**Background**
Plants and warehouses want to move single pallets between fixed stations without fork trucks or drivers. We need an autonomous mobile robot with lift rails: it drives under a waiting pallet with the rails in the pallet's tunnels, lifts it, and carries it away. Volume is 100 robots a year. We assemble vehicles and weld in house, and can buy in machining, castings, forgings, plastics, printed parts, extrusions, sheet work, coating, circuit boards and catalogue components.

**Goals**
- Carry 1000 kg, with its centre up to 1.2 m above the floor and up to 100 mm off the pallet's centre.
- Travel at 1.4 m/s or more, and stop from full speed within 1.5 m.
- Turn round within a 1.7 m circle.
- Run the full lift stroke within 10 s. The load must stay up if any part of the lift drive breaks.
- Work two hours between charges.
- If it dies under load, staff can push it clear and set the pallet down.
- Production cost near €26,000.

**Constraints**
- Pallet: 1200 x 800 x 144 mm, entered from its short end. Its two tunnels are 227.5 mm wide and 100 mm high, and their outer walls are 600 mm apart.
- Stations hold the pallet's underside 320 mm above the floor. Between their legs, 1050 mm apart, nothing hangs lower than 300 mm.
- Length at most 1500 mm; empty mass at most 300 kg, for the workshop hoist.
- Indoors, dry, 5 to 40 °C, on concrete with slopes to 2 % and unevenness to 6 mm under the robot.
- Charges at the sites' 3 kW inductive floor pads.
- People share the aisles: ISO 3691-4 applies.

**Design reasoning**

**Fitting under the pallet**

The station fixes the heights. With the pallet's underside at 320 mm, the tunnel roof is at 420 mm. I let the rails' tops travel from 360 to 480 mm, 60 mm either side of that roof. The deck must pass below 300 mm, so I set it at 289 mm. A pallet carried with the rails at 400 mm then has its runners 11 mm above the deck; that is the lowest travelling height.

The rails are two beams, 406 mm apart and 156 mm wide. They span 562 mm inside the tunnels' 600 mm, which leaves 19 mm a side for docking error. Tapered plastic noses lead them in.

The 1.7 m circle decides where the driven wheels go. With them at one end, the far corners would sweep a circle of about 2.6 m. At mid-length, with a swivel caster near each corner, the robot turns about its own centre in 1.54 m. Two wheels driven separately also steer, so there is no steering gear.

**Grip without springs**

Laden, the robot weighs 1250 kg, or 12.3 kN. Stopping at 1.1 m/s² takes 1250 x 1.1 = 1375 N, all from the two driven wheels. At a friction of 0.4 they need 3.4 kN on them. Springs could press them down, but the empty robot weighs only 2.5 kN, so such springs would lift it off its casters. Six wheels on a rigid frame fail too: 6 mm of unevenness can unload a driven wheel.

So each side gets a rocking arm, with the driven wheel at one end and the front caster at the other. The frame rests on the two pivots and the two rear casters, and grip grows with load. The pivots are 220 mm ahead of the middle and take 12.3 x 450/670 = 8.3 kN. The driven wheels take 230/450 of that, 4.2 kN. A soft bush round a second pin ends the swing at 2.5 degrees, 9.6 mm at the driven wheel.

Moving the pivots back would load the driven wheels more, but the load would pitch forward in a stop. About the pivots, the weight holds the tail down with 12.3 kN x 0.22 m = 2.7 kNm, and braking lifts it with 1.14 kNm for each m/s². The rear casters leave the floor at 2.4 m/s², or at 1.5 with the load 100 mm forward. Brakes of 4 Nm would give 4 Nm x 20 x 2 / 0.1 m = 1600 N, or 1.3 m/s², and rolling drag can add 0.2, which would use up the margin with the load forward. So the pivots stay there and the brakes have 3 Nm: 1200 N, or 0.96 m/s², and 1.16 with drag. Alone they still stop the robot in 1.57²/1.92 = 1.28 m on the level, once closed.

With the load off centre and in a stop, a pivot sees about 6.5 kN. The wheel stands outboard of the arm, so the outer pivot lug takes 6.0 kN of this. It loads a 20 mm thick axle beam, which is only 26 mm deep where the arms swing over it: 6.0 kN x 72 mm on 20 x 26 mm gives 190 MPa for the bar alone. That calls for S355. Over the chain the bar is only 25 mm deep, and alone it would see up to 6.0 kN x 173 mm, or about 500 MPa, so it leans on the floor plate welded under it; the two together and their welds must be worked out before release.

**Turning the wheels**

Each gearmotor gives 2.39 Nm x 20 x 0.94 = 45 Nm, so the pair pushes with 900 N. Rolling drag at 2 % and a 2 % slope take 490 N. At 150 rpm a 200 mm wheel runs 1.57 m/s.

The wheel bolts to its own hub on two 6008 bearings, so the gearbox carries torque only. The hub sits inside the wheel, yet the tyre's centre is still 13.5 mm outside the outer bearing. That bearing sees 3.3 x 33.5/20 = 5.5 kN from the weight, about half its static rating. Each 100 N of side force at the tyre adds 100 x 100/20 = 500 N, so the computer keeps the side acceleration in bends to 0.4 m/s². Even if one wheel took all 1250 x 0.4 = 500 N of it, the bearing would see 5.5 + 2.5 = 8.0 kN, about 70 % of its static rating. The casters are bought twin-wheel units rated for 600 kg at 6 km/h; on a flat floor the worst one sees about 410 kg in a stop.

**A lift that stays up**

The load and the carriage weigh 1055 kg, or 10.4 kN. Ball screws would need half the torque, but they run back, and a broken drive would drop the pallet. I take four Tr 24 x 5 screws with a lead angle of 4.2 degrees, less than the friction angle of greased bronze on steel, so each holds its share alone.

Four motors would need four drives and electronic levelling. The cost aim decides for one motor and one roller chain round all four screws. The motor gives 1.91 Nm x 16 x 0.9 x 0.95 = 26 Nm; on a 5 mm lead at 41 % efficiency that is 13.4 kN. At 15 mm/s the 120 mm stroke takes 8 s.

The load goes straight down: cap, beam tube, four hollow posts, four nuts, and bearing feet on the frame. Four 30 mm columns in oil-filled bronze bushes take the side loads. Welding would tilt the screws, so the pads under the feet carry 3 mm of spare metal and are faced in one set-up after welding. The nut plates are faced and bored likewise on the welded carriage.

**A hundred frames, a hundred shells**

At 100 a year I want no costly tools. The frame is laser-cut plate with tabs that stand in slots of the floor plate, so it jigs itself for welding. Two 5 mm spines and two 6 mm webs run lengthwise; holes in the spines take the hoist's shackles. The shell is 3 mm ABS, thermoformed and routed: injection tools this size would not pay, and steel would eat into the mass limit. Forming asks for draft and round edges everywhere. The four noses make 400 a year and are small and alike, so a simple two-part mould does pay there.

A slot runs round the body between skirt and covers. Two safety scanners hang in it at opposite corners and see almost all round at 120 mm height; past each driven wheel a narrow wedge beside the body stays in shadow. The turning body could strike someone there, so a pressure-sensitive edge on the skirt must stop the robot, which must turn slowly enough to halt within the edge's overtravel; this is to be tested. The edge's depth and the turning speed have to be worked out together, and so do its inputs, as the safety controller's plugs have no two pins free. Red stop buttons sit on the other two corners.

**Power, cables and access**

The battery is 48 V, 40 Ah, or 1.9 kWh, and lies between the beams. Continuous laden driving on the level takes about 650 W, so 80 % of the charge lasts 2.4 h. With all drives at their rating the robot draws about 56 A, through a 70 A fuse and 10 mm² wire. The charging coil lies under the tail, with an aluminium shield between its field and the steel floor.

Cables cross the robot on two guards above the chain. Leads to the swinging motors are tied to a bracket on each motor and then hang in a loop, so the plugs never flex. The carriage has a loop of its own.

Assembly goes upward: welded frame, rocking arms, lift lowered in as one unit, chain, battery, electrical plates, walls and skirts, looms, covers, beam caps and decks. The decks are held by magnets; a suction lifter raises them 21 mm, and they slide out under the beam caps. Lifting the centre one opens a guard switch.

For a dead robot, a hand pack plugged in behind the service plate opens the brakes. A long 5 mm key in a cordless driver winds the lift at 16/5 = 3.2 turns a millimetre.

**Against the brief**

- 1000 kg: the lift's force is met, 13.4 kN against 10.4; frame and carriage under the off-centre load are to be tested.
- Speed: met forward, 1.57 m/s. In reverse the limit is 1 m/s, below the 1.4 asked, so the robot must turn round and travel forward.
- Stop within 1.5 m: the ramp takes 1.57²/2.2 = 1.12 m; with reaction time, in reverse with the load off centre, and on the brakes alone down a slope, to be tested. Down 2 % these give 0.96 - 0.2 = 0.76 m/s² and take 1.57²/1.52 = 1.62 m, a miss unless rolling drag helps. The 0.24 s before they hold adds 0.38 m, so even on the level they need 1.66 m. The scanners' fast field therefore allows for 2 m, but top speed and brake torque must be matched anew, within the tipping limit.
- Turning circle: met, 1.54 of 1.7 m.
- Lift time: met, 8 of 10 s. Load held: met by the thread angle if motor, gearbox or chain breaks, to be tested with worn, greasy nuts; missed for a stripped nut or a broken screw, as neither has a second one behind it. Each lead nut needs a catch nut, which takes room on the screw. With a rear screw broken, the load's centre lies outside the triangle of the other three, so the cross tubes must be strengthened until sum and test show that these three hold the load.
- Two hours: estimated 2.4; to be tested.
- Dead robot: winding is met, but slow; 60 mm takes about 190 turns, and a pallet carried with the rails below 420 mm must first be wound up before it can enter a station. The push, 250 N on the level and 490 N up a 2 % slope, plus gearbox drag, is to be tested. Missed if the safety controller itself is dead, as only it can open the brakes. The hand pack must feed them itself through its held button, with a changeover contact to part it from the controller.
- Station and pallet: met; about 928 mm wide, which leaves 61 mm a side between the legs for skirt edges and docking error, deck at 289 mm, beams 562 mm across.
- Length: met, about 1326 of 1500 mm.
- Mass: estimated 250 of 300 kg; to be weighed.
- Slope: met, 490 of 900 N. Unevenness: the arms' 9.6 mm of swing covers 6 mm, but the frame itself stands on four points, so a twisted floor can lift a rear caster and load the driven wheels unequally; to be tested. The other rear caster then carries the whole tail: with the load 100 mm back 12.3 x 300/670 = 5.5 kN, or 560 kg, and about 700 kg in a stop in reverse, all that it is rated for at 4 km/h. It needs a higher rating or a rocking mount.
- 3 kW charging: met by the rectifier's 58 V x 52 A; coupling over the pads to be tested.
- 5 to 40 °C: to be tested, above all at the rectifier while charging.
- ISO 3691-4: missed as long as no edge guards the wedges beside the driven wheels; the rest is to be assessed.
- Cost: not costed; parts and hours are still to be priced against the €26,000. The single lift motor, the self-jigging frame and the formed covers serve it.

Some weak spots stay open. At 1.1 m/s², a stop in reverse with the load 100 mm towards the tail would leave about 2.8 kN on the driven wheels and ask a friction of 0.5, so they might slide. The safety controller can't tell whether the robot is laden, so it holds all reversing to 1 m/s, and the drives then slow at 0.8 m/s², which laden asks 1000 N, a friction of 0.36, and takes 0.63 m. If that ramp fails, the brakes ask 1200 N, a friction of 0.43, and the wheels may still slide. The brakes alone would lock an empty robot's wheels, so they close in motion only if the controlled ramp or the supply fails. Both slides must be measured on the sites' concrete, and the speeds lowered if they outrun the scanners' fields. The runners clear the deck by just 11 mm, so a sagging pallet must travel higher; how much is to be set from the sag measured under 1000 kg. The charging coil hangs 20 mm above the floor, the lowest point apart from the wheels.

Not yet in the model that follows:

- holding up its release: skirt edges with the turning speed that they allow, catch nuts, stronger cross tubes with the three-screw proof, the axle beam's proof over the chain, brakes and top speed matched to the 1.5 m, and rear casters fit for a twisted floor;
- needed before delivery: the hand pack's own feed.

design.py (build123d, millimetres) builds the pieces and their assembly, and ends with product, the parts list, where each made piece names the folder of its shop programs. Its other words: bodies: what moves as one, the first standing still; joins: how the copies of a body hold; joints: a tree, each at 0 in the pose drawn; stops: copies that meet at the end of a range; couples: gears, screws, belts and cables; rolls: how it runs on the floor; order: each copy with the way it comes from, and how far; show: about six seconds of the product at work; along: threaded on before the wire is fixed; carries: the load of its use; yearly: how many are made in a year; spec: the ratings, loads, sizes and flows of such a product; drives: what moves each axis; tools: tool points with their payload; unit: two parts of one bought reducer or screw; harnesses: wires and cables with their ends, holds and runs, cut to length. Part 1 of 5:

FILE: design.py
"""Pallet-carrying mobile robot: two driven wheels on rocking bogies, four casters, two lift beams on four self-locking lead screws."""
import functools
import math

from build123d import *


# Body in plan; the control panel is at -y
HALF_W, HALF_L, CORNER_R = 463, 662, 70
SEAM_Y, SEAM = 495, 1
BOW_R = 5700  # the ends are slightly bowed
NOTCH_Y, NOTCH_X = 642, (155, 179)  # recess in the front skirt: its floor, and the two ends of each flank
SKIRT_Z, SKIRT_T, SKIRT_SWEEP = (25, 94), 2, 3
SLOT_Z, LINER_T = (98, 142), 4
LIGHT_Z, LIGHT_H, LIGHT_X, LIGHT_Y, LENS_T = 62, 24, 317, 510, 3
BAY_W, BAY_Z, BAY_SCREW_X = 252, (29, 90), 112

# Covers
DECK_Z, DECK_X, DECK_T = 289, 398, 2
COVER_T, COVER_EDGE_R, COVER_HOLLOW_R = 3, 8, 5
SIDE_DRAFT, END_DRAFT, TOE_OUT = 8, 4, 2.5
WAIST, SKIRT_WAIST = 12, 1.3  # the flanks draw in toward the wheels: the panels in mm, the skirts in degrees
HOOD_Y, HOOD_R = 520, 270
FACET_AT, FACET_RISE = (398, -593, 238), 30
STOP_D, STOP_HOLE, STOP_RIM, STOP_CROWN = 80, 83, 9, 13  # the head's rim stands proud of the cover, for the fingers that turn it free
RECESS_Y, RECESS_X, RECESS_DRAFT, RECESS_FLANK = 644, (138, 134), 6, 47
PANEL_AT, PANEL_SLOPE, PANEL_SIZE, PANEL_T = (0, -607, 251), 50, (244, 48), 2
PANEL_WINDOW, PANEL_SCREWS, PANEL_PITCH, DEVICE_HOLE = (216, 36), (228, 32), 54, 22.3
CAMERA_Z, CAMERA_WINDOW = 189, (84, 36)
SLIT_Z, SLIT = 188, (78, 14)
ARCH_R, ARCH_RISE, FLARE, FLARE_SLOPE = 107, 5, 16, 30
BLOCK, BLOCK_LAP = (32, 58, 8), 20  # bonded fixing blocks under the covers

# Beams
BEAM_X, BEAM_TOP, LIFT_DOWN, LIFT_UP = 203, 400, 40, 80
CAP_W, CAP_H, CAP_T, CAP_Y = 156, 45, 5, 512
NOSE_Y, NOSE_W, NOSE_H = 566, 86, 32
SHROUD_W, SHROUD_NOSE_W, SHROUD_Y, SHROUD_H, SHROUD_T = 130, 88, (497, 535), 192, 1.5
OPENING_GAP = 5
POST_Y = (-429, 261)
CAP_SCREWS, SHROUD_SCREWS = (48, 82), (98, 308)
STRAP_DROP, STRAP_PITCH, STRAP_T = 117, 40, 3

# Wheels
WHEEL_D, WHEEL_W, WHEEL_X, CORE_D = 200, 50, 405, 156
AXLE_Z = WHEEL_D / 2
WHEEL_PCD, WHEEL_SCREWS, DISC_D, DISC_T = 68, 12, 136, 2

# Frame
FLOOR_Z, PLATE_T, WEB_T = 32, 5, 6
BULKHEAD_X, BULKHEAD_Y, WALL_X, WALL_T = 350, 568, 398, 1.5
CASTER_X, CASTER_Y, CASTER_H, CASTER_D, TRAIL, CASTER_HOLES = 335, 450, 128, 100, 35, (80, 105)
CASTER_TYRE, CASTER_ROOM, LINER_ROOM = 40, 101, 90  # the width of each wheel; the radius kept free round each swivel, in the floor and in the slot
LUG_X, LUG_Y, LUG_FOOT_HOLE, LUG_TOP_HOLE = (205, 285), (150, 375), 32, 14

SPINE_X, SPINE_TOP, WEB_X, WEB_TOP, PIVOT_LUG_X, PIVOT_LUG_T = 127, 215, 277, 177, 388, 8
RIB_Y, CASTER_RIB_Y, CASTER_RIB_W, CASTER_RIB_T, WELD_LAND = (-318, 165), (339, 552), 112, 8, 6
TAB, SPINE_TABS, WEB_TABS, LUG_TABS, RIB_TAB, BULKHEAD_TAB = (30, 4), (-520, 100, 520), (-160, 315), (-250, -140), 165, 200  # they stand in slots of the base plate
AXLE_T, AXLE_TOPS, SLOT_PLAY = 20, (80, 68, 58), 0.2  # the axle beam's top between the spines, in the webs, and under the bogie arms
# Cables cross under the shrouds on two guards: the motor phases behind the axle beam, battery leads and signals ahead of it
PASSAGE_W, PASSAGE_TOP, GUARD, GUARD_Z = 48, 146, (520, 40), 76
GUARD_OFFSETS, WEB_PASSAGES = (42, -42), (60, -54)  # from the bogie pivot
DECK_POST_W, SPINE_POSTS, WEB_POSTS = 20, (-310, -140, 20, 180, 335), (-300, 150, 482)  # the decks lie on these
SHACKLE_HOLES, SHACKLE_D = [(-270, 186), (360, 186)], 20  # the robot is slung from four holes in the spines
SHELF_Z, SHELF_T, SHELF_SCREWS = 146, 3, [(x, -550) for x in (-300, -80, 80, 300)]
SEAT_Z = DECK_Z - COVER_T - BLOCK[2]  # where the covers' blocks rest
WALL_FOOT_Y, WALL_SCREW_X, WALL_SCREW_Y = (185, 340), 411, (205, 320)
END_BLOCK_X, SIDE_BLOCK_Y = (85, 383), (-400, -135, 135, 400)
TRAY_Y, TRAY_W, TRAY_T, PILLAR_X, PILLAR_Y = (-180, 470), 117, 3, 345, (-64, 100, 320)

# Bogies and hubs
# The frame stands on the pivots and the rear casters. With 1000 kg centred 1.2 m up, these casters stay down to 2.4 m/s2 of braking, and to 1.5 with the load
# 100 mm forward; the brakes give 0.96, and rolling drag can add 0.2. The drive wheels bear a third of the weight (4.1 kN laden, 0.95 kN empty).
PIVOT_Y, PIVOT_D, PIVOT_BUSH_D, PIVOT_TUBE_D = -220, 30, 36, 55
BOGIE_SWING = 2.5  # a drive wheel rises and falls 9.6 mm
RUN_PLAY, GUIDE_PLAY, PRESS = 0.04, 0.1, 0.08
ARM_X, ARM_T, ARM_BOTTOM, PAD_T = 365, 15, 62, 12
STOP_PIN_Y, BUFFER = -105, (40, 50)  # a pin through a soft bush in the drive arm ends the swing both ways
GEAR_PILOT, GEAR_PCD, GEAR_SHAFT, HOUSING_PCD = 80, 100, 22, 112
HUB_BEARING, HUB_BEARING_Z = (40, 68, 15), (9, 29)  # 6008; measured outward from the arm
HUB_FACE, WEB_THICK, SPACER_L = 61, 8, 5

# Lift
SCREW_D, LEAD = 24, 5  # ISO 2904 Tr 24 x 5: at a lead angle of 4.2 degrees each screw holds its load without chain or brake
OVERRUN, COLUMN_D, COLUMN_Y, SPIGOT_D, BUSH_LAND = 3, 30, 85, 24, 25
# After welding, the frame's eight pads are faced in one set-up, and so are the carriage's four nut plates, which get their bores and threads with it.
# Each set lies in one plane within 0.1, no seat leans more than 0.02 degrees (a nut takes 0.11), and all are masked from the powder
WELD_STOCK = 3
PAD, PAD_H, FOOT_W, FOOT_Y, FOOT_H, FOOT_PAD_Y, FOOT_SCREW_X = (40, 20), 24, 56, (-64, 108), 32, (-52, 52), 11
FOOT_BEARING, FOOT_THROAT, BEARING_CAP_SCREWS = (17, 40, 12), 33, (42, 42)  # 7203, a matched pair set back to back
NUT_PLATE_Z, NUT_PLATE_T, NUT_PCD, BUSH_D, BUSH_PCD, BUSH_L, BUSH_FLANGE = 160, 12, 51, 40, 54, 60, 8
POST, BEAM_TUBE, CROSS_TUBE, CAP_PAD = (80, 80, 3), (80, 40, 2), (50, 25, 2), (70, 104, 8)
CHAIN_Z, CHAIN_PITCH, ROLLER_D, TEETH, TOOTH_W, SPROCKET_L, SPROCKET_BORE = 41, 9.525, 6.35, 19, 5.2, 17, 14  # ISO 606 06B-1
LIFT_MOTOR_AT, IDLER_AT, MOTOR_PILLARS = (0, -325), (-65, -429), [(90, -310), (-85, -345), (48, -445)]
IDLER_BOLT_L = 20
MOUNT_HOLE, MOUNT_H, BEAM_MOUNTS, POST_MOUNTS, CROSS_MOUNT_X = 6.5, 5, (-400, -255, -110, 35, 180, 400), (60, 110), 85  # push-in mounts hold the carriage's cables
FLAG_T, FLAG_RISE, SWITCH_X, SWITCH_Y, SWITCH_SCREWS = 8, 4, -98, -368, [(-345, 150), (-345, 195)]
# A dead lift is wound by a cordless driver, 3.2 turns a mm: its long ball-ended key goes through the scanning slot and a hole in the bulkhead, 15 degrees down, into the motor's shaft
HAND_KEY, HAND_HOLE, HAND_HOLE_Z = 5, 11, 104

# Electrics
BATTERY, BATTERY_Y, BATTERY_SCREWS = (240, 345, 200), 38, (180, 368)
COIL, COIL_Y, COIL_SCREWS, COIL_MARGIN = 190, 420, (210, 210), 15
SHIELD, SHIELD_SCREWS = (320, 280, 2), (120, 244)
CHARGER, CHARGER_AT, CHARGER_SCREWS = (160, 140, 70), (448, 192), [(390, 160), (510, 160), (390, 200), (510, 200)]
# The rectifier loses 150 W at most. Its fan draws 40 m3/h in through the gaps round the shrouds, past the battery and along 0.17 m2 of fins, and blows it out
# through the rear bulkhead: 6 W/K, a rise of 25 K
FAN, FAN_AT, FAN_SCREWS, FIN_PITCH, FIN_T = (60, 32), (88, 92), 50, 5.2, 1.4
GRILLE_Z, GRILLE_SLOT, GRILLE_PITCH = 108, (8, 24), 13
SCANNER_AT, SCANNER_SCREWS = (-402, -588), [(54, -36), (46, 40), (-24, 54)]
RANGER_AT, SOUNDER_AT, CAMERA_Y = (164, -634), (240, -620), -600

LOW = (Align.CENTER, Align.CENTER, Align.MIN)
HIGH = (Align.CENTER, Align.CENTER, Align.MAX)
CLEAR = {3: 3.4, 4: 4.5, 5: 5.5, 6: 6.6, 8: 9, 10: 11}
PITCH = {3: 0.5, 4: 0.7, 5: 0.8, 6: 1, 8: 1.25, 10: 1.5, 12: 1.75}
CLINCH = {3: (4.2, 6.3, 1.5), 4: (5.4, 7.9, 2), 5: (6.4, 8.7, 2), 6: (8.7, 11, 4)}  # shank, body, height
SIDES = (1, -1)


def sin(a):
    return math.sin(math.radians(a))


def cos(a):
    return math.cos(math.radians(a))


def tan(a):
    return math.tan(math.radians(a))


def grid(dx, dy, at=(0, 0)):
    """The four corners of a hole pattern."""
    return [(at[0] + i * dx / 2, at[1] + j * dy / 2) for j in (-1, 1) for i in (-1, 1)]


def ring(pcd, count, start=0, at=(0, 0)):
    """The places on a bolt circle."""
    return [(at[0] + pcd / 2 * cos(start + k * 360 / count), at[1] + pcd / 2 * sin(start + k * 360 / count)) for k in range(count)]


def both(points):
    """The points and their twins across x = 0."""
    return [(s * p[0], *p[1:]) for s in SIDES for p in points]


def round_trip(half):
    """An outline that is symmetric about x = 0, from its right half."""
    return [*half, *((-p[0], *p[1:]) for p in reversed(half))]


def path(corners, closed=False, shift=0):
    """Lines and arcs through corners (x, y) or (x, y, radius), moved to their left by shift."""
    at, stops = [Vector(c[0], c[1]) for c in corners], []
    for k, (p, c) in enumerate(zip(at, corners)):
        before, after = (p - at[k - 1]).normalized(), (at[(k + 1) % len(at)] - p).normalized()
        if not closed and k in (0, len(at) - 1):
            before = after = after if k == 0 else before
        left = [Vector(-v.Y, v.X) for v in (before, after)]
        turn, middle = math.atan2(before.cross(after).Z, before.dot(after)), (left[0] + left[1]).normalized()
        if len(c) > 2 and c[2]:
            run, sag = c[2] * math.tan(abs(turn) / 2), math.copysign(c[2] * (1 / math.cos(turn / 2) - 1), turn)
            stops.append([p - before * run + left[0] * shift, p + middle * (sag + shift), p + after * run + left[1] * shift])
        else:
            stops.append([p + middle * (shift / math.cos(turn / 2))])
    edges = []
    for stop, following in zip(stops, stops[1:] + stops[:1] * closed):
        if len(stop) == 3:
            edges.append(Edge.make_three_point_arc(*stop))
        if (following[0] - stop[-1]).length > 1e-6:
            edges.append(Edge.make_line(stop[-1], following[0]))
    return edges


def face_up(edges):
    face = Face(Wire(edges))
    return face if face.normal_at().Z > 0 else -face


def outline(corners, shift=0):
    """The face inside corners (x, y) or (x, y, radius); listed anticlockwise, shift makes it smaller."""
    return face_up(path(corners, True, shift))


def band(corners, near, far):
    """The section of a bent strip: what lies from near to far on the left of the line through the corners."""
    a, b = path(corners, shift=near), path(corners, shift=far)
    return face_up([*a, Edge.make_line(a[-1] @ 1, b[-1] @ 1), *reversed(b), Edge.make_line(b[0] @ 0, a[0] @ 0)])


def level(z):
    return Plane.XY.offset(z)


def across(y):
    """The XZ plane at y; extrusions from it run toward -y."""
    return Plane.XZ.offset(-y)


def along(x):
    """The YZ plane at x; extrusions from it run toward +x."""
    return Plane.YZ.offset(x)


def pins(points, d, depth, plane=Plane.XY):
    """Round bars from the plane, along its normal if depth is positive: holes when subtracted."""
    return [Solid.make_cylinder(d / 2, abs(depth), Plane(plane.from_local_coords((x, y, min(depth, 0))), plane.x_dir, plane.z_dir)) for x, y in points]


def sinks(points, m, plane):
    """Countersinks for ISO 10642 heads, below the plane."""
    return [Solid.make_cone(1.12 * m, 0.5 * m, 0.62 * m, Plane(plane.from_local_coords((x, y, 0)), plane.x_dir, -plane.z_dir)) for x, y in points]


TIES = {}  # by piece: planes on its face, with x along the bundle that is tied there


def tie_slots(piece, t):
    """Two slots with a bridge between them for each cable tie on that piece."""
    w = max(t, 3)
    return [Solid.extrude(plane * outline(oblong(8, w, 1, (0, s * (3 + w / 2)))), plane.z_dir * -t) for plane in TIES[piece] for s in SIDES]


def creases(part, convex, keep):
    """The sharp outside or inside edges of a part whose middles pass keep."""
    found = []
    for edge in part.edges():
        p = edge @ 0.5
        faces = [f for f in part.faces() if any(edge.is_same(e) for e in f.edges())]
        if len(faces) == 2 and keep(p):
            a, b = (f.normal_at(p) for f in faces)
            if a.get_angle(b) > 8 and part.is_inside(p + (a - b).normalized() * 0.3) != convex:
                found.append(edge)
    return found


# ---------------------------------------------------------------- covers and decks
FACET = Plane(FACET_AT, (1, 1, 0), (cos(FACET_RISE) * sin(45), -cos(FACET_RISE) * cos(45), sin(FACET_RISE)))
PANEL = Plane(PANEL_AT, (1, 0, 0), (0, -sin(PANEL_SLOPE), cos(PANEL_SLOPE)))
FLANK = Plane((HALF_W - 3, 0, SLOT_Z[1]), (0, 1, 0), (cos(SIDE_DRAFT), 0, sin(SIDE_DRAFT)))
RECESS = Plane((0, -RECESS_Y, SLOT_Z[1]), (1, 0, 0), (0, -cos(RECESS_DRAFT), sin(RECESS_DRAFT)))
SHROUD_PLAN = round_trip([(SHROUD_NOSE_W / 2, -SHROUD_Y[1]), (SHROUD_W / 2, -SHROUD_Y[0]), (SHROUD_W / 2, SHROUD_Y[0]), (SHROUD_NOSE_W / 2, SHROUD_Y[1])])
WAIST_R, BOW_Y = SEAM_Y ** 2 / (2 * WAIST), BOW_R - HALF_L - 2
ARCH_AT = (0, FLANK.to_local_coords(Vector(WHEEL_X + WHEEL_W, 0, AXLE_Z + ARCH_RISE)).Y)


def recess_stations():
    """The axis of the brow in the front recess, and planes across the recess: below the cover's rim, and at both ends of the brow's radius."""
    brow = RECESS.offset(-COVER_EDGE_R).intersect(PANEL.offset(-COVER_EDGE_R)).position
    brow = Vector(0, brow.Y, brow.Z)
    return brow, [Plane(brow + wall.z_dir * COVER_EDGE_R + wall.y_dir * run, (1, 0, 0), -wall.y_dir) for wall, run in ((RECESS, -130), (RECESS, 0), (PANEL, 0))]


def recess_pocket(inset):
    brow, stations = recess_stations()
    widths = (RECESS_X[0] + 5, RECESS_X[1], RECESS_X[1])
    sections = [plane * outline(round_trip([(x, 0, COVER_HOLLOW_R), (x + 50 / tan(RECESS_FLANK), 50)]), -inset) for plane, x in zip(stations, widths)]
    with BuildPart() as pocket:
        loft(sections[:2], ruled=True)
        revolve(sections[1], Axis(brow, (-1, 0, 0)), 90 - RECESS_DRAFT - PANEL_SLOPE)
        extrude(sections[2], 110, PANEL.y_dir)
    return pocket.part


def slit_plane(s):
    """The middle of the upright sensor window in a flank of the recess; x runs up the flank."""
    low, high = recess_stations()[1][:2]
    a, b = low.from_local_coords((s * (RECESS_X[0] + 5), 0)), high.from_local_coords((s * RECESS_X[1], 0))
    out = Vector(s * cos(RECESS_FLANK), 0, 0) + RECESS.z_dir * sin(RECESS_FLANK)
    return Plane(a + (b - a) * ((SLIT_Z - a.Z) / (b.Z - a.Z)) + out * 12.5, b - a, out.cross(b - a) * s)


def beam_opening():
    return outline([(*p, 1) for p in SHROUD_PLAN], -OPENING_GAP)


@functools.cache
def end_form(inset, recess, foot=SLOT_Z[1] - 20, back=SEAM_Y - 20):
    """The solid under an end cover's outer face, or inset under it; it runs past the trim lines."""
    edge_r, drop, rise = COVER_EDGE_R - inset, SLOT_Z[1] - foot, DECK_Z + 10 - SLOT_Z[1]
    with BuildPart() as form:
        with BuildSketch(along(0)):
            nose = BOW_Y - BOW_R + inset / cos(END_DRAFT)
            Polygon((nose - drop * tan(END_DRAFT), foot), (-400, foot), (-400, DECK_Z + 10), (nose + rise * tan(END_DRAFT), DECK_Z + 10), align=None)
        bow = Axis((0, BOW_Y, 0), (0, 0, 1))
        add(revolve(axis=bow, revolution_arc=12, mode=Mode.PRIVATE).rotate(bow, -6))
        for s in SIDES:
            split(bisect_by=Plane((s * FLANK.origin.X, -SEAM_Y, SLOT_Z[1]), z_dir=(s * FLANK.z_dir.X, tan(TOE_OUT), FLANK.z_dir.Z)).offset(-inset), keep=Keep.BOTTOM)
        fillet([e for e in form.edges() if abs(e.center().X) > 400 and e.center().Y < -600], CORNER_R - inset)
        with BuildSketch(along(0)):
            add(outline([(-back, foot - 1), (-back, DECK_Z - inset), (-HOOD_Y - (HOOD_R - inset) * tan(20), DECK_Z - inset, HOOD_R - inset),
                         (-HOOD_Y - (HOOD_R - inset) * tan(20) - 150 * cos(40), DECK_Z - inset - 150 * sin(40)), (-750, foot - 1)]))
        extrude(amount=HALF_W + 20, both=True, mode=Mode.INTERSECT)
        split(bisect_by=FACET.offset(-inset), keep=Keep.BOTTOM)
        skin = lambda p: p.Z > foot + 1 and p.Y < -back - 1
        fillet(creases(form.part, True, skin), edge_r)
        if recess:
            add(recess_pocket(inset), mode=Mode.SUBTRACT)
            fillet(creases(form.part, True, skin), edge_r - 1)
    return form.part


def end_cover(recess):
    with BuildPart() as cover:
        add(end_form(0, recess))
        add(end_form(COVER_T, recess), mode=Mode.SUBTRACT)
        split(bisect_by=level(SLOT_Z[1]), keep=Keep.TOP)
        split(bisect_by=across(-SEAM_Y), keep=Keep.TOP)
        with BuildSketch(level(DECK_Z + 1)):
            with Locations(*both([(BEAM_X, 0)])):
                add(beam_opening())
        extrude(amount=-15, mode=Mode.SUBTRACT)
        add(pins([(0, 0)], STOP_HOLE, -12, FACET.offset(2)), mode=Mode.SUBTRACT)
        if recess:
            with BuildSketch(PANEL.offset(1)):
                RectangleRounded(*PANEL_WINDOW, 5)
                with Locations(*grid(*PANEL_SCREWS)):
                    Circle(CLEAR[3] / 2)
            extrude(amount=-8, mode=Mode.SUBTRACT)
            with BuildSketch(RECESS.offset(1)):
                with Locations((0, CAMERA_Z - SLOT_Z[1])):
                    SlotOverall(*CAMERA_WINDOW)
            extrude(amount=-8, mode=Mode.SUBTRACT)
            for s in SIDES:
                with BuildSketch(slit_plane(s).offset(1)):
                    RectangleRounded(*SLIT, 5)
                extrude(amount=-8, mode=Mode.SUBTRACT)
    return cover.part


def make_front_cover():
    return end_cover(True)


def make_rear_cover():
    return end_cover(False)


@functools.cache
def side_form(inset, past=20):
    """The solid under a side panel's outer face, or inset under it, lying on its flank (z = 0); it runs past the trim lines."""
    top = FLANK.to_local_coords(Vector(0, 0, DECK_Z - inset))
    lip = FLARE - WAIST
    with BuildPart() as form:
        with Locations((0, -250, SIDE_TRIM - past)):
            Box(2 * (SEAM_Y + past), 450, past - SIDE_TRIM + 10, align=(Align.CENTER, Align.MIN, Align.MIN))
        with BuildSketch(across(0)):
            with Locations((0, WAIST_R - WAIST)):
                Circle(WAIST_R + inset)
        extrude(amount=300, both=True, mode=Mode.SUBTRACT)
        split(bisect_by=Plane(top, z_dir=(0, cos(SIDE_DRAFT), sin(SIDE_DRAFT))), keep=Keep.BOTTOM)
        fillet(creases(form.part, True, lambda p: abs(p.X) < 1 and p.Y > 100 and p.Z > -30), COVER_EDGE_R - inset)
        with Locations((*ARCH_AT, lip - 30 - inset / cos(FLARE_SLOPE))):  # flare round the wheel
            Cone(ARCH_R + 30 / tan(FLARE_SLOPE), ARCH_R - 8 / tan(FLARE_SLOPE), 38, align=LOW, rotation=(0, 0, -90))
        fillet(creases(form.part, False, lambda p: True), 30 + inset)
        fillet(form.edges().sort_by(Axis.Z)[-1], 12 - inset)
        split(bisect_by=across(-past), keep=Keep.BOTTOM)
    return form.part


SIDE_TRIM = FLANK.to_local_coords(Vector(DECK_X + 2 * SEAM, 0, DECK_Z)).Z


def make_side_panel():
    with BuildPart() as panel:
        add(side_form(0))
        add(side_form(COVER_T), mode=Mode.SUBTRACT)
        with Locations((0, 0, SIDE_TRIM)):
            Box(2 * (SEAM_Y - SEAM), 200, 100, align=(Align.CENTER, Align.MIN, Align.MIN), mode=Mode.INTERSECT)
        add(pins([ARCH_AT], 2 * ARCH_R, 40, level(-10)), mode=Mode.SUBTRACT)
    return panel.part


STAY_X, STAY_RISE = (150, 488), 14


def make_panel_stay():
    """It props the lower edge of a side panel against the side wall."""
    wall = (WALL_X + 0.3 - FLANK.origin.X + (STAY_RISE + LINER_T / 2) * sin(SIDE_DRAFT)) / cos(SIDE_DRAFT)
    with BuildPart() as stay:
        with BuildSketch():
            add(outline([(STAY_X[0], wall, 3), (STAY_X[1], wall, 3), (STAY_X[1], 0), (STAY_X[0], 0)]))
            with Locations((0, WAIST_R - WAIST)):
                Circle(WAIST_R + COVER_T + 0.05, mode=Mode.SUBTRACT)
        extrude(amount=LINER_T)
    return stay.part


CENTRE_DECK_X, SIDE_DECK_X = BEAM_X - SHROUD_W / 2 - OPENING_GAP, BEAM_X + SHROUD_W / 2 + OPENING_GAP
# Studs locate each deck and magnets hold it down; it lies flush and gives a finger no grip. A suction lifter raises it by DECK_RISE, which clears the caps
# at any height of the beams, and it is then drawn out over the covers. Lifting the centre deck, over chain and carriage, opens a guard switch
DECK_LIP, DECK_RISE, DECK_STUD, STUD_PLAY = 20, 21, (5, 14), 0.5
CENTRE_STUD_X, SIDE_STUD_X, SIDE_STUD_Y = 40, 380, (-435, 0, 435)


def make_centre_deck():
    with BuildPart() as deck:
        Box(2 * CENTRE_DECK_X, 2 * (SEAM_Y - SEAM), DECK_T, align=HIGH)
    return deck.part


def make_side_deck():
    x, lip_y = SIDE_DECK_X, SEAM_Y - SEAM
    with BuildPart() as deck:
        with BuildSketch(across(0)):  # the lip beside the shroud stiffens it
            add(band([(DECK_X, 0), (x, 0, 2 * DECK_T), (x, -DECK_LIP)], 0, DECK_T))
        extrude(amount=lip_y, both=True)
    return deck.part


DEVICE_X = [(k - 1.5) * PANEL_PITCH for k in range(4)]
DISPLAY_WINDOW, DISPLAY_SCREWS = (25, 10), [(DEVICE_X[0] + s * 21, 0) for s in SIDES]


def make_control_plate():
    with BuildPart() as plate:
        with BuildSketch():
            RectangleRounded(*PANEL_SIZE, 3)
            with Locations((DEVICE_X[0], 0)):
                RectangleRounded(*DISPLAY_WINDOW, 1, mode=Mode.SUBTRACT)
        extrude(amount=PANEL_T)
        add(pins([(x, 0) for x in DEVICE_X[1:]], DEVICE_HOLE, PANEL_T), mode=Mode.SUBTRACT)  # IEC 60947-5-1 holes
        add(pins(grid(*PANEL_SCREWS) + DISPLAY_SCREWS, CLEAR[3], PANEL_T), mode=Mode.SUBTRACT)
    return plate.part


# ---------------------------------------------------------------- skirts, lights and slot liners
SKIRT_R = 2 * SKIRT_T
CORNER = (HALF_W, -HALF_L + (HALF_W - NOTCH_X[1]) * tan(SKIRT_SWEEP), CORNER_R)
FRONT_LINE = [(NOTCH_X[0], -NOTCH_Y, SKIRT_R), (NOTCH_X[1], -HALF_L, SKIRT_R + SKIRT_T), CORNER]
REAR_LINE = [(NOTCH_X[1], -HALF_L, 1500), CORNER]
SKIRT_END = ARCH_R - 2
SIDE_RUN = [Pos(s * HALF_W, -SEAM_Y) * Rot(0, 0, s * (90 + SKIRT_WAIST)) for s in SIDES]  # at the seam, x along the side skirt, y inward
WAIST_END = (HALF_W - (SEAM_Y - SKIRT_END) * tan(SKIRT_WAIST), -SKIRT_END)


def on_sweep(x):
    """The point at x on the swept part of an end skirt."""
    return (x, -HALF_L + (abs(x) - NOTCH_X[1]) * tan(SKIRT_SWEEP))


def end_line(half, y):
    """From the left side at y, round the end, to the right side."""
    half = [*half, (HALF_W, y)]
    return [*((-p[0], *p[1:]) for p in reversed(half)), *half]


def light_line(more):
    return [on_sweep(LIGHT_X - more), CORNER, (HALF_W, -LIGHT_Y + more)]


def light_band(more, near, far, r):
    """A strip round the corner, larger than the light's window by more, with its four corners rounded."""
    with BuildPart() as strip:
        with BuildSketch():
            add(band(light_line(more), near, far))
        extrude(amount=LIGHT_H / 2 + more, both=True)
        fillet([e for e in strip.edges() if abs(e.length - (far - near)) < 0.01], r)
    return strip.part


def end_skirt(half):
    with BuildPart() as skirt:
        with BuildSketch(level(SKIRT_Z[0])):
            add(band(end_line(half, -SEAM_Y), 0, SKIRT_T))
        extrude(amount=SKIRT_Z[1] - SKIRT_Z[0])
        window = light_band(0, -1, 4, 5)
        add([Pos(0, 0, LIGHT_Z) * Rot(0, a, 0) * window for a in (0, 180)], mode=Mode.SUBTRACT)
        if half is FRONT_LINE:
            with BuildSketch(across(-NOTCH_Y + 5)):
                with Locations((0, sum(BAY_Z) / 2)):
                    RectangleRounded(BAY_W, BAY_Z[1] - BAY_Z[0], 3)
            extrude(amount=10, mode=Mode.SUBTRACT)
    return skirt.part


def make_front_skirt():
    return end_skirt(FRONT_LINE)


def make_rear_skirt():
    return end_skirt(REAR_LINE)


def make_side_skirt():
    with BuildPart() as skirt:
        with BuildSketch():
            RectangleRounded(SEAM_Y - SEAM - SKIRT_END, SKIRT_Z[1] - SKIRT_Z[0], 1)
        extrude(amount=SKIRT_T)
    return skirt.part


def make_service_plate():
    with BuildPart() as plate:
        with BuildSketch():
            RectangleRounded(BAY_W - 2 * SEAM, BAY_Z[1] - BAY_Z[0] - 2 * SEAM, 2)
        extrude(amount=SKIRT_T)
        add(pins(both([(BAY_SCREW_X, 0)]), CLEAR[5], SKIRT_T), mode=Mode.SUBTRACT)
    return plate.part


def make_light_lens():
    return light_band(-0.3, SKIRT_T - LENS_T, SKIRT_T, 4.7)


def make_light_housing():
    with BuildPart() as housing:
        add(light_band(5, SKIRT_T, 13, 4))
        add(light_band(-2, 1, 10, 3), mode=Mode.SUBTRACT)
        add(pins([(0, 0)], 13, 8, LIGHT_LEAD.offset(-2)), mode=Mode.SUBTRACT)
    return housing.part


LIGHT_LEAD = Plane((*on_sweep(LIGHT_X + 12), 0), (0, 0, 1), (-sin(SKIRT_SWEEP), cos(SKIRT_SWEEP), 0)).offset(10)


def liner(half):
    """The black floor of the scanning slot, from wheel to wheel round one end."""
    with BuildPart() as plate:
        with BuildSketch():
            add(outline(round_trip([*half, (HALF_W, -SEAM_Y), WAIST_END]), 0.5))
            add(outline(round_trip([(BULKHEAD_X, -BULKHEAD_Y - 1, 5), (WALL_X + 1, -SEAM_Y - 25, 5), (WALL_X + 1, 0)])), mode=Mode.SUBTRACT)
            with Locations(*both([(CASTER_X, -CASTER_Y)])):
                Circle(LINER_ROOM, mode=Mode.SUBTRACT)
        extrude(amount=LINER_T)
        add(pins(lug_holes(LUG_TOP_HOLE), CLEAR[4], LINER_T), mode=Mode.SUBTRACT)
        add(sinks(lug_holes(LUG_TOP_HOLE), 4, level(LINER_T)), mode=Mode.SUBTRACT)
    return plate.part


def make_front_liner():
    return liner(FRONT_LINE)


def make_rear_liner():
    return liner(REAR_LINE)


# The lugs of one half of the robot; each has its back on the skirt and its y axis pointing inward
LUGS = [*(Pos(*on_sweep(s * x)) * Rot(0, 0, s * SKIRT_SWEEP) * Pos(0, SKIRT_T) for s in SIDES for x in LUG_X),
        *(run * Pos(s * (SEAM_Y - y), SKIRT_T) for s, run in zip(SIDES, SIDE_RUN) for y in LUG_Y)]


def lug_holes(reach):
    return [tuple((lug * Pos(0, reach)).position)[:2] for lug in LUGS]


def make_skirt_lug():
    high = SKIRT_Z[1] - FLOOR_Z
    with BuildPart() as lug:
        with BuildSketch(along(0)):
            add(band([(21, high), (0, high, 2 * SKIRT_T), (0, 0, 2 * SKIRT_T), (LUG_FOOT_HOLE + 10, 0)], 0, SKIRT_T))
        extrude(amount=15, both=True)
        add(pins([(0, LUG_FOOT_HOLE)], CLEAR[5], SKIRT_T) + pins([(0, LUG_TOP_HOLE)], CLINCH[4][0], -SKIRT_T, level(high)), mode=Mode.SUBTRACT)
    return lug.part


# ---------------------------------------------------------------- beams; z = 0 is the face that bears the pallet
CAP_HOLES = [p for y in POST_Y for p in grid(*CAP_SCREWS, (0, y))]
NOSE_BEVEL, NOSE_DRAFT, NOSE_STUDS, TONGUE_T, INSERT_T = 3, 0.7, both([(22, 13)]), 3, 2
NOSE_REACH, STUD_HOLE, TONGUE_PLAN = NOSE_Y - CAP_Y, 7, round_trip([(36, -4), (36, 23, 4)])
NOSE_FOOT = Plane((0, 0, -CAP_H), z_dir=(0, CAP_H - NOSE_H - 3, NOSE_REACH))
NOSE_TOP = Plane.XY.rotated((NOSE_BEVEL, 0, 0))
PALLET_EYE, EYE_D, APERTURE, EYE_Z, EYE_SCREWS = (28, -522), 11, 9, -46, [(-476, -40), (-476, -26)]  # a sensor looks up through a hole in each nose and its dark insert
INSERT_PLAN = round_trip([(NOSE_W / 2 - 3, CAP_Y - NOSE_Y + 5, 2), (CAP_W / 2 - 8, -3, 1)])


def make_beam_cap():
    with BuildPart() as cap:
        with BuildSketch(across(0)):
            add(band(round_trip([(CAP_W / 2, -CAP_H), (CAP_W / 2, 0, 2 * CAP_T)]), 0, CAP_T))
        extrude(amount=CAP_Y, both=True)
        for holes, m in ((CAP_HOLES, 6), (grid(*SHROUD_SCREWS), 4)):
            add(pins(holes, CLEAR[m], -CAP_T), mode=Mode.SUBTRACT)
            add(sinks(holes, m, Plane.XY), mode=Mode.SUBTRACT)
    return cap.part


def nose_plan(wall):
    """The plan of a nose, run on under the cap, and made smaller by wall."""
    return outline(round_trip([(NOSE_W / 2, -NOSE_REACH, 6), (CAP_W / 2 + 10 * (CAP_W - NOSE_W) / 2 / NOSE_REACH, 10)]), wall)


def nose_hollow():
    with BuildPart() as hollow:
        with BuildSketch(level(-CAP_H - 5)):
            add(nose_plan(3))
        extrude(amount=CAP_H + 5, taper=NOSE_DRAFT)
        split(bisect_by=NOSE_TOP.offset(-INSERT_T - 3), keep=Keep.BOTTOM)
    return hollow.part


def make_beam_nose():
    with BuildPart() as nose:
        with BuildSketch(level(-CAP_H)):
            add(nose_plan(0))
        extrude(amount=CAP_H + 1, taper=NOSE_DRAFT)
        split(bisect_by=Plane((0, 0, -CAP_H), z_dir=(0, cos(NOSE_DRAFT), sin(NOSE_DRAFT))), keep=Keep.BOTTOM)
        split(bisect_by=NOSE_TOP, keep=Keep.BOTTOM)
        split(bisect_by=NOSE_FOOT, keep=Keep.TOP)
        fillet(creases(nose.part, True, lambda p: p.Z > -4 and p.Y < -1), 3)
        add(nose_hollow(), mode=Mode.SUBTRACT)  # hollow underneath
        with BuildSketch(level(-CAP_T)):  # tongue under the cap
            add(outline(TONGUE_PLAN))
        extrude(amount=-TONGUE_T)
        add(pins(NOSE_STUDS, STUD_HOLE, -20) + pins(both([(PALLET_EYE[0], PALLET_EYE[1] + CAP_Y)]), EYE_D, -20), mode=Mode.SUBTRACT)
        with BuildSketch(NOSE_TOP.offset(-INSERT_T)):
            add(outline(INSERT_PLAN, -0.3))
        extrude(amount=3, taper=-NOSE_BEVEL - 1, mode=Mode.SUBTRACT)
    return nose.part


def make_nose_insert():
    with BuildPart() as insert:
        with BuildSketch():
            add(outline(INSERT_PLAN))
            with Locations((PALLET_EYE[0], PALLET_EYE[1] + CAP_Y)):  # the insert is turned over where the sensor lies on the other side
                Circle(APERTURE / 2, mode=Mode.SUBTRACT)
        extrude(amount=INSERT_T)
    return insert.part


def make_shroud_half():
    r, flange_y = 2 * SHROUD_T, SHROUD_Y[0] - 20
    with BuildPart() as half:
        with BuildSketch(level(-CAP_T - 20)):
            add(band([(0.3, -SHROUD_Y[1]), *((*p, r) for p in SHROUD_PLAN[:4]), (0.3, SHROUD_Y[1])], 0, SHROUD_T))
        extrude(amount=20 - SHROUD_H)
        with BuildSketch(across(0)):  # top flange
            add(band([(SHROUD_W / 2, -CAP_T - 21), (SHROUD_W / 2, -CAP_T, r), (39, -CAP_T)], 0, SHROUD_T))
        extrude(amount=flange_y, both=True)
        add(pins(grid(*SHROUD_SCREWS)[1::2], CLINCH[4][0], -10), mode=Mode.SUBTRACT)
        add(pins([(STRAP_PITCH / 2, -STRAP_DROP)], CLEAR[3], 2 * NOSE_Y, across(NOSE_Y)), mode=Mode.SUBTRACT)
    return half.part


def make_shroud_strap():
    with BuildPart() as strap:
        with BuildSketch():
            RectangleRounded(STRAP_PITCH + 16, 120, 3)
        extrude(amount=STRAP_T)
        add(pins(both([(STRAP_PITCH / 2, 0)]), 3, STRAP_T), mode=Mode.SUBTRACT)
    return strap.part


# ---------------------------------------------------------------- frame
def flat_piece(t, corners, holes=(), windows=(), tied=None):
    """A plate: its outline, holes as (places, diameter), windows as (centre, width, height, corner radius), and its name if cables are tied to it."""
    with BuildPart() as plate:
        with BuildSketch():
            add(outline(corners))
            for centre, w, h, r in windows:
                with Locations(centre):
                    RectangleRounded(w, h, r, mode=Mode.SUBTRACT)
            for places, d in holes:
                with Locations(*places):
                    Circle(d / 2, mode=Mode.SUBTRACT)
        extrude(amount=t)
        if tied:
            add(tie_slots(tied, t), mode=Mode.SUBTRACT)
    return plate.part


def oblong(w, h, r=0, at=(0, 0)):
    return [(at[0] + i * w / 2, at[1] + j * h / 2, r) for i, j in ((-1, -1), (1, -1), (1, 1), (-1, 1))]


SCREW_AXES = [(s * BEAM_X, y) for s in SIDES for y in POST_Y]
FOOT_SCREWS = both([(FOOT_SCREW_X, y) for y in FOOT_PAD_Y])
WALL_SCREWS = [(WALL_SCREW_X, s * y) for s in SIDES for y in WALL_SCREW_Y]
GLIDE_AT, GLIDE_WINDOW, GLIDE_T, GLIDE_SCREWS = (201, 10), (100, 260), 2, grid(114, 200)
KEEPER_SCREWS, KEEPER_REACH = both([(12, 0)]), 23  # one keeper stands behind the pivot pin, and one lies over the stop pin
PIN_HOLES = [(y, AXLE_Z) for y in (PIVOT_Y, STOP_PIN_Y)]
KEEPER_HOLES = [*((PIVOT_Y + KEEPER_REACH, AXLE_Z + u) for u, _ in KEEPER_SCREWS), *((STOP_PIN_Y + u, AXLE_Z + KEEPER_REACH) for u, _ in KEEPER_SCREWS)]
BLOCK_SCREW, BLOCK_MAGNET, MAGNET = (0, 12), (0, 27), (10, 8)
END_BLOCKS = [Pos(s * x, -SEAM_Y, SEAT_Z) for s in SIDES for x in END_BLOCK_X]
SIDE_BLOCKS = [Pos(DECK_X - 3, y, SEAT_Z) * Rot(0, 0, 90) for y in SIDE_BLOCK_Y]
BAR_Y = SEAM_Y - BLOCK_SCREW[1]


def make_base_plate():
    edge, lugs = SKIRT_T + 1, lug_holes(LUG_FOOT_HOLE)
    side = [(HALF_W, -SEAM_Y), WAIST_END, (WALL_X + 4, -SKIRT_END + 10, 5), (WALL_X + 4, -55, 8), (ARM_X - 12, -55, 5)]
    half = [(NOTCH_X[0], -NOTCH_Y, 5), (NOTCH_X[1], -HALF_L, 10), CORNER, *side]
    with BuildPart() as plate:
        with BuildSketch():
            add(outline(round_trip([*half, *((p[0], -p[1], *p[2:]) for p in reversed(half[1:]))]), edge))
            with Locations(*grid(2 * CASTER_X, 2 * CASTER_Y)):
                Circle(CASTER_ROOM, mode=Mode.SUBTRACT)
            for centre, w, h in [((0, COIL_Y), COIL + 2, COIL + 2), ((0, COIL_Y), COIL + 2 * COIL_MARGIN, COIL - 20), ((0, COIL_Y), COIL - 20, COIL + 2 * COIL_MARGIN),
                                 ((0, BATTERY_Y), 190, 300), *(((0, s * 604), 320, 46) for s in SIDES),
                                 *(((s * x, y), w, h) for s in SIDES for x, y, w, h in ((*GLIDE_AT, *GLIDE_WINDOW), (338, 245, 78, 100), (183, 468, 70, 150)))]:
                with Locations(centre):
                    RectangleRounded(w, h, 12, mode=Mode.SUBTRACT)
            for x, t, ys in ((SPINE_X, PLATE_T, SPINE_TABS), (WEB_X, WEB_T, WEB_TABS), (PIVOT_LUG_X, PIVOT_LUG_T, LUG_TABS)):
                with Locations(*both([(x + t / 2, y) for y in ys])):
                    Rectangle(t + 2 * SLOT_PLAY, TAB[0] + 2 * SLOT_PLAY, mode=Mode.SUBTRACT)
            with Locations(*both([(RIB_TAB, y + PLATE_T / 2) for y in RIB_Y]), *grid(2 * BULKHEAD_TAB, 2 * BULKHEAD_Y - PLATE_T)):
                Rectangle(TAB[0] + 2 * SLOT_PLAY, PLATE_T + 2 * SLOT_PLAY, mode=Mode.SUBTRACT)
        extrude(amount=PLATE_T)
        add(pins([(x + u, y + v) for x, y in SCREW_AXES for u, v in FOOT_SCREWS] + MOTOR_PILLARS, CLEAR[8], PLATE_T), mode=Mode.SUBTRACT)
        add(pins(both([(GLIDE_AT[0] + x, GLIDE_AT[1] + y) for x, y in GLIDE_SCREWS]), 4, PLATE_T), mode=Mode.SUBTRACT)
        add(pins(grid(*SHIELD_SCREWS, (0, COIL_Y)), 4, PLATE_T), mode=Mode.SUBTRACT)
        add(pins([*lugs, *((-x, -y) for x, y in lugs), *both([(PILLAR_X, y) for y in PILLAR_Y]), *grid(*BATTERY_SCREWS, (0, BATTERY_Y)), *both(WALL_SCREWS), *grid(*COIL_SCREWS, (0, COIL_Y))], 5, PLATE_T), mode=Mode.SUBTRACT)
    return plate.part


def make_coil_shield():
    """Aluminium round the charging pad keeps its field out of the steel floor."""
    return flat_piece(SHIELD[2], oblong(*SHIELD[:2], 10), [(grid(*SHIELD_SCREWS), CLEAR[4]), (grid(*COIL_SCREWS), 7)], [((0, 0), COIL + 2, COIL + 2, 12)])


def tab(at):
    a, b = at - TAB[0] / 2, at + TAB[0] / 2
    return [(a, FLOOR_Z), (a, FLOOR_Z - TAB[1], 1), (b, FLOOR_Z - TAB[1], 1), (b, FLOOR_Z)]


def deck_posts(places, foot):
    """Posts on a plate's upper edge, from the rear forward."""
    half, top = DECK_POST_W / 2, DECK_Z - DECK_T
    return [p for y in reversed(places) for p in ((y + half, foot, 3), (y + half, top, 2), (y - half, top, 2), (y - half, foot, 3))]


def passages(offsets):
    return [((PIVOT_Y + y, (GUARD_Z + PASSAGE_TOP) / 2), PASSAGE_W, PASSAGE_TOP - GUARD_Z, 4) for y in offsets]


def chain_notch(a, b):
    return [(a, FLOOR_Z), (a, CHAIN_Z + 14, 6), (b, CHAIN_Z + 14, 6), (b, FLOOR_Z)]


def axle_notch(top):
    a, b = (PIVOT_Y + s * (AXLE_T / 2 + SLOT_PLAY) for s in (-1, 1))
    return [(a, FLOOR_Z), (a, top), (b, top), (b, FLOOR_Z)]


def make_axle_beam():
    """It carries the spines and their load across to the two bogie pivots."""
    high, web, low = AXLE_TOPS
    return flat_piece(AXLE_T, round_trip([*chain_notch(BEAM_X + 16, BEAM_X + 42), (PIVOT_LUG_X, FLOOR_Z), (PIVOT_LUG_X, low), (CASTER_X - 15, low, 10), (WEB_X + 20, web, 10), (WEB_X - 5, web, 5), (WEB_X - 20, high, 5)]))


def make_spine():
    end, sill, gap, horn = BULKHEAD_Y - PLATE_T, NUT_PLATE_Z + NUT_PLATE_T - LIFT_DOWN - 7, CROSS_TUBE[0] / 2 + 12, SEAT_Z - PLATE_T
    tail = [(end, FLOOR_Z), (end, 122), (end - 34, 122, 5), (end - 34, SPINE_TOP, 10), (BAR_Y + 12, SPINE_TOP, 10), (BAR_Y + 12, horn), (BAR_Y - 12, horn)]
    corners = [*tail, (BAR_Y - 12, SPINE_TOP, 10), *deck_posts(SPINE_POSTS[-1:], SPINE_TOP),
               (POST_Y[1] + gap, SPINE_TOP, 10), (POST_Y[1] + gap, sill, 12), (POST_Y[1] - gap, sill, 12), (POST_Y[1] - gap, SPINE_TOP, 10), *deck_posts(SPINE_POSTS[:-1], SPINE_TOP),
               (POST_Y[0] + gap, SPINE_TOP, 10), (POST_Y[0] + gap, sill, 12), (POST_Y[0] - gap, sill, 12), *((-p[0], *p[1:]) for p in reversed(tail))]
    corners += tab(SPINE_TABS[0]) + chain_notch(POST_Y[0] - 42, POST_Y[0] + 42) + axle_notch(AXLE_TOPS[0]) + tab(SPINE_TABS[1]) + chain_notch(POST_Y[1] + 16, POST_Y[1] + 42) + tab(SPINE_TABS[2])
    # With the battery out, a gearmotor is unscrewed and drawn through the middle window, and a driver reaches the keepers' screws through two holes and the rear passage
    windows = [*passages(GUARD_OFFSETS), ((0, AXLE_Z + 5), 110, 110, 12), ((130, 125), 100, 100, 25), ((400, 100), 150, 64, 25)]
    return flat_piece(PLATE_T, corners, [(CHARGER_SCREWS, CLEAR[5]), (SWITCH_SCREWS, 5), (KEEPER_HOLES[2:], 13), (SHACKLE_HOLES, SHACKLE_D)], windows, "Spine")


def make_bulkhead():
    with BuildPart() as wall:
        with BuildSketch(along(0)):
            add(band([(34, SHELF_Z), (0, SHELF_Z, 2 * PLATE_T), (0, FLOOR_Z)], 0, PLATE_T))
        extrude(amount=BULKHEAD_X, both=True)
        with BuildSketch(across(PLATE_T)):
            add([outline(tab(s * BULKHEAD_TAB)) for s in SIDES])
        extrude(amount=PLATE_T)
        with BuildSketch(across(10)):  # cable window below the slot liner
            with Locations((0, 66)):
                RectangleRounded(226, 50, 8)
            with Locations((0, HAND_HOLE_Z)):
                Circle(HAND_HOLE / 2)
            with Locations((-FAN_AT[0], GRILLE_Z)), GridLocations(GRILLE_PITCH, 0, 5, 1):  # at the rear, the fan blows through these and the window
                RectangleRounded(*GRILLE_SLOT, 3)
        extrude(amount=20, mode=Mode.SUBTRACT)
        add(pins([(x, y + BULKHEAD_Y) for x, y in SHELF_SCREWS], 5, -PLATE_T, level(SHELF_Z)) + tie_slots("Bulkhead", PLATE_T), mode=Mode.SUBTRACT)
    return wall.part


def make_side_web():
    """Its rear end butts on a caster rib, and its tail lies on the caster bridge."""
    y0, y1, tail, seat = RIB_Y[0] + PLATE_T, CASTER_RIB_Y[0], WEB_POSTS[-1] + DECK_POST_W / 2, CASTER_H + PAD_T
    corners = [(y0, FLOOR_Z), *axle_notch(AXLE_TOPS[1]), *tab(WEB_TABS[0]), *tab(WEB_TABS[1]), (y1, FLOOR_Z), (y1, seat), (tail, seat), *deck_posts(WEB_POSTS[1:], WEB_TOP)[1:],
               (52, WEB_TOP, 5), (52, 46, 20), (-52, 46, 20), (-52, WEB_TOP, 5), *deck_posts(WEB_POSTS[:1], WEB_TOP)[:-1], (y0, WEB_TOP)]
    return flat_piece(WEB_T, corners, [(PIN_HOLES, PIVOT_D), (KEEPER_HOLES, 6)], [*passages(WEB_PASSAGES), ((258, 105), 110, 80, 20)], "Side web")


def make_pivot_lug():
    corners = [(PIVOT_Y - 55, FLOOR_Z), *tab(LUG_TABS[0]), *tab(LUG_TABS[1]), (STOP_PIN_Y + 28, FLOOR_Z), (STOP_PIN_Y + 28, AXLE_Z + 34, 25), (PIVOT_Y - 28, AXLE_Z + 34, 25)]
    return flat_piece(PIVOT_LUG_T, corners, [(PIN_HOLES, PIVOT_D)], [(((PIVOT_Y + STOP_PIN_Y) / 2, 78), 50, 50, 20)])


def cross_rib(top):
    x = SPINE_X + PLATE_T
    return flat_piece(PLATE_T, [(x, top), (x, FLOOR_Z), *tab(RIB_TAB), *chain_notch(BEAM_X + 16, BEAM_X + 42), (WEB_X, FLOOR_Z), (WEB_X, top)])


def make_front_rib():
    return cross_rib(80)


def make_rear_rib():
    return cross_rib(110)


def make_caster_rib():
    return flat_piece(CASTER_RIB_T, oblong(CASTER_RIB_W, CASTER_H - FLOOR_Z), windows=[((0, 0), 66, 52, 20)])


def make_caster_bridge():
    """It reaches under the side web, with a land for the weld, and its outer corner clears the scanner; it is turned over for the other side."""
    y0, y1, inner = CASTER_RIB_Y[0] - CASTER_Y, CASTER_RIB_Y[1] + CASTER_RIB_T - CASTER_Y, WEB_X - WELD_LAND - CASTER_X
    return flat_piece(PAD_T, [(inner, y0), (55, y0), (55, 70, 10), (14, y1), (inner, y1)], [(grid(*CASTER_HOLES), CLEAR[10]), ([(0, 0)], 60)])


def make_lift_pad():
    return flat_piece(PAD_H, oblong(*PAD), [(both([(FOOT_SCREW_X, 0)]), CLEAR[8])])


DECK_SWITCH, DECK_SWITCH_SCREWS, ACTUATOR, ACTUATOR_Y = (36, 52, 13), both([(11, 0)]), (36, 24, 10), -30


def make_deck_bar():
    d = DECK_STUD[0] + 2 * STUD_PLAY
    return flat_piece(PLATE_T, oblong(2 * (SPINE_X + PLATE_T), 30, 2), [(both([(END_BLOCK_X[0], 0)]) + DECK_SWITCH_SCREWS, 4)], [(at, d, d + 4, 2.5) for at in both([(CENTRE_STUD_X, 0)])])


def make_chain_guard():
    """It lies on the sills of the spines, and bears the cables over the chain."""
    return flat_piece(SHELF_T, oblong(*GUARD, 2), tied="Chain guard")


def make_chain_glide():
    """It closes the floor under a gearmotor, and bears the long run of the chain."""
    return flat_piece(GLIDE_T, oblong(GLIDE_WINDOW[0] + 30, GLIDE_WINDOW[1] + 20, 6), [(GLIDE_SCREWS, CLEAR[4])])

def make_side_wall():
    r, y1, under = 2 * WALL_T, SEAM_Y - 2, FLOOR_Z + 6
    half = [(80, 184, 30), (80, under, 3), (WALL_FOOT_Y[0], under), (WALL_FOOT_Y[1], under), (364, under, 3), (364, 122, 10), (y1, 122, 3), (y1, SEAT_Z - 10)]
    with BuildPart() as wall:
        with BuildSketch(along(0)):
            add(outline(round_trip(half)))
        extrude(amount=-WALL_T)
        with BuildSketch(across(0)):
            add(band([(0, SEAT_Z - 11), (0, SEAT_Z, r), (-26, SEAT_Z)], 0, WALL_T))
        extrude(amount=y1, both=True)
        with BuildSketch(across(WALL_FOOT_Y[1]), across(-WALL_FOOT_Y[0])):
            add(band([(20, FLOOR_Z), (-WALL_T, FLOOR_Z, r), (-WALL_T, under + 1)], 0, -WALL_T))
        extrude(amount=WALL_FOOT_Y[1] - WALL_FOOT_Y[0])
        add(pins([(x - WALL_X, y) for x, y in WALL_SCREWS], CLEAR[5], 5, level(FLOOR_Z)), mode=Mode.SUBTRACT)
        with BuildSketch(level(SEAT_Z)):  # slots for the side deck's studs
            with Locations(*((SIDE_STUD_X - WALL_X, y) for y in SIDE_STUD_Y)):
                SlotCenterToCenter(4, DECK_STUD[0] + 2 * STUD_PLAY, rotation=90)
        extrude(amount=-WALL_T, mode=Mode.SUBTRACT)
        add(tie_slots("Side wall", WALL_T), mode=Mode.SUBTRACT)
        add(pins(WALL_NUTS, CLINCH[4][0], -5, level(SEAT_Z)), mode=Mode.SUBTRACT)
    return wall.part


WALL_NUTS = [(END_BLOCK_X[1] - WALL_X, y) for y in (-BAR_Y, *SIDE_BLOCK_Y, BAR_Y)]
RANGERS = [Pos(s * RANGER_AT[0], RANGER_AT[1]) * Rot(0, 0, -s * RECESS_FLANK) for s in SIDES]
RANGER_SCREWS, SOUNDER_SCREWS, CAMERA_FEET = [(0, 15), (0, 25)], both([(25, 0)]), both([(22, 17)])


def make_end_shelf():
    x, y = SCANNER_AT
    nuts = [*((x + u, y + v) for u, v in SCANNER_SCREWS), *((u, CAMERA_Y + v) for u, v in CAMERA_FEET), *((SOUNDER_AT[0] + u, SOUNDER_AT[1]) for u, _ in SOUNDER_SCREWS),
              *(tuple((ranger * Pos(p)).position)[:2] for ranger in RANGERS for p in RANGER_SCREWS)]
    half = [(146, -638, 8), (164, -656, 8), (300, -652), (458, -640, 72), (454, -522, 5), (290, -522, 5), (265, -541, 5)]
    return flat_piece(SHELF_T, round_trip(half), [([SCANNER_AT], 74), (SHELF_SCREWS, CLEAR[5]), (nuts, CLINCH[4][0])], tied="End shelf")


def make_cover_block():
    with BuildPart() as block:
        with BuildSketch():
            add(outline(oblong(*BLOCK[:2], 4, (0, BLOCK[1] / 2 - BLOCK_LAP))))
        extrude(amount=BLOCK[2])
        add(pins([BLOCK_SCREW], CLEAR[4], BLOCK[2]) + sinks([BLOCK_SCREW], 4, level(BLOCK[2])) + pins([BLOCK_MAGNET], MAGNET[0] + 0.3, BLOCK[2]), mode=Mode.SUBTRACT)
    return block.part


# ---------------------------------------------------------------- bogies, hubs and wheels
def turned(profile):
    """A round piece from its half section, given as (diameter, z)."""
    with BuildPart() as piece:
        with BuildSketch(Plane.XZ):
            add(outline([(p[0] / 2, *p[1:]) for p in profile]))
        revolve(axis=Axis.Z)
    return piece.part


def sleeve(bore, d, length, c=0.5):
    """The half section of a plain ring with broken outer edges."""
    return [(bore, 0), (d - 2 * c, 0), (d, c), (d, length - c), (d - 2 * c, length), (bore, length)]


def keyway_reach(d, w):
    return d / 2 + w / 2 - 0.2


def keyway(d, w, z0, z1):
    """The slot for a DIN 6885 key in a hub."""
    return Solid.make_box(keyway_reach(d, w), w, z1 - z0, Plane((0, -w / 2, z0)))


def key(w, length, form="A"):
    """A DIN 6885 key, lying along z with its seat at x = 0."""
    with BuildPart() as bar:
        with BuildSketch(Plane.YZ):
            if form == "A":
                SlotOverall(length, w, rotation=90)
            else:
                Rectangle(w, length)
        extrude(amount=w)
    return bar.part


def key_seat(d, w, z):
    return Pos(d / 2 - w / 2 - 0.5, 0, z)


def make_drive_arm():
    low = ARM_BOTTOM - AXLE_Z
    with BuildPart() as arm:
        with BuildSketch():
            Circle(67)
            add(outline([(0, low), (0, 58), (PIVOT_Y - 42, 40, 35), (PIVOT_Y - 42, low, 35)]))
        extrude(amount=ARM_T)
        for places, d in (([(0, 0)], GEAR_PILOT), ([(PIVOT_Y, 0)], PIVOT_TUBE_D + 0.3), ([(STOP_PIN_Y, 0)], BUFFER[1] + 0.1), (ring(HOUSING_PCD, 6), 8), (ring(GEAR_PCD, 4, 45), 6)):
            add(pins(places, d, ARM_T), mode=Mode.SUBTRACT)
    return arm.part


def make_caster_arm():
    low, seat, tip = ARM_BOTTOM - AXLE_Z, CASTER_H + PAD_T - AXLE_Z, -CASTER_Y - PIVOT_Y - 55
    corners = [(42, low, 35), (42, 45, 35), (tip + 160, seat + 54, 60), (tip, seat + 14, 8), (tip, seat), (tip + 150, seat, 20), (-40, low, 25)]
    return flat_piece(ARM_T, corners, [([(0, 0)], PIVOT_TUBE_D + 0.3)])


# The motor's three sockets (phases, control encoder, safety encoder with brake) and the bracket's screws, from the arm's outer face
MOTOR_FLAT, DRIVE_PLUGS, LEAD_SCREWS = 38, (-165, -198, -228), [(11, -126), (11, -142)]
LEAD_DROP, LEAD_TIE = 4, 88


def make_lead_bracket():
    """It is screwed to a gearmotor and swings with it; the leads are tied to it, so that their plugs take no flexing and can't back out."""
    root, tip = (LEAD_SCREWS[0][1] + 8, LEAD_SCREWS[1][1] - 8), DRIVE_PLUGS[2] - 11
    with BuildPart() as bracket:
        with BuildSketch(level(root[1])):
            add(band([(-MOTOR_FLAT, 19), (-MOTOR_FLAT, -LEAD_DROP - SKIRT_T, 2 * SKIRT_T), (-LEAD_TIE - 10, -LEAD_DROP - SKIRT_T)], 0, -SKIRT_T))
        extrude(amount=root[0] - root[1])
        with BuildSketch(across(-LEAD_DROP)):
            add(outline([(-LEAD_TIE - 10, root[0]), (-LEAD_TIE - 10, tip, 4), (24 - LEAD_TIE, tip, 4), (24 - LEAD_TIE, root[0])]))
        extrude(amount=SKIRT_T)
        add(pins(LEAD_SCREWS, CLEAR[4], -SKIRT_T, along(-MOTOR_FLAT)) + tie_slots("Lead bracket", SKIRT_T), mode=Mode.SUBTRACT)
    return bracket.part


def make_caster_pad():
    return flat_piece(PAD_T, oblong(110, 136, 10), [(grid(*CASTER_HOLES), CLEAR[10])])


# Half sections as (diameter, z). Pivot
PIVOT_SPAN = PIVOT_LUG_X - WEB_X - WEB_T
PIVOT_TUBE = [(PIVOT_BUSH_D, 1), (PIVOT_BUSH_D + 2, 0), *sleeve(0, PIVOT_TUBE_D, PIVOT_SPAN - 6, 1)[1:-1], (PIVOT_BUSH_D + 2, PIVOT_SPAN - 6), (PIVOT_BUSH_D, PIVOT_SPAN - 7)]
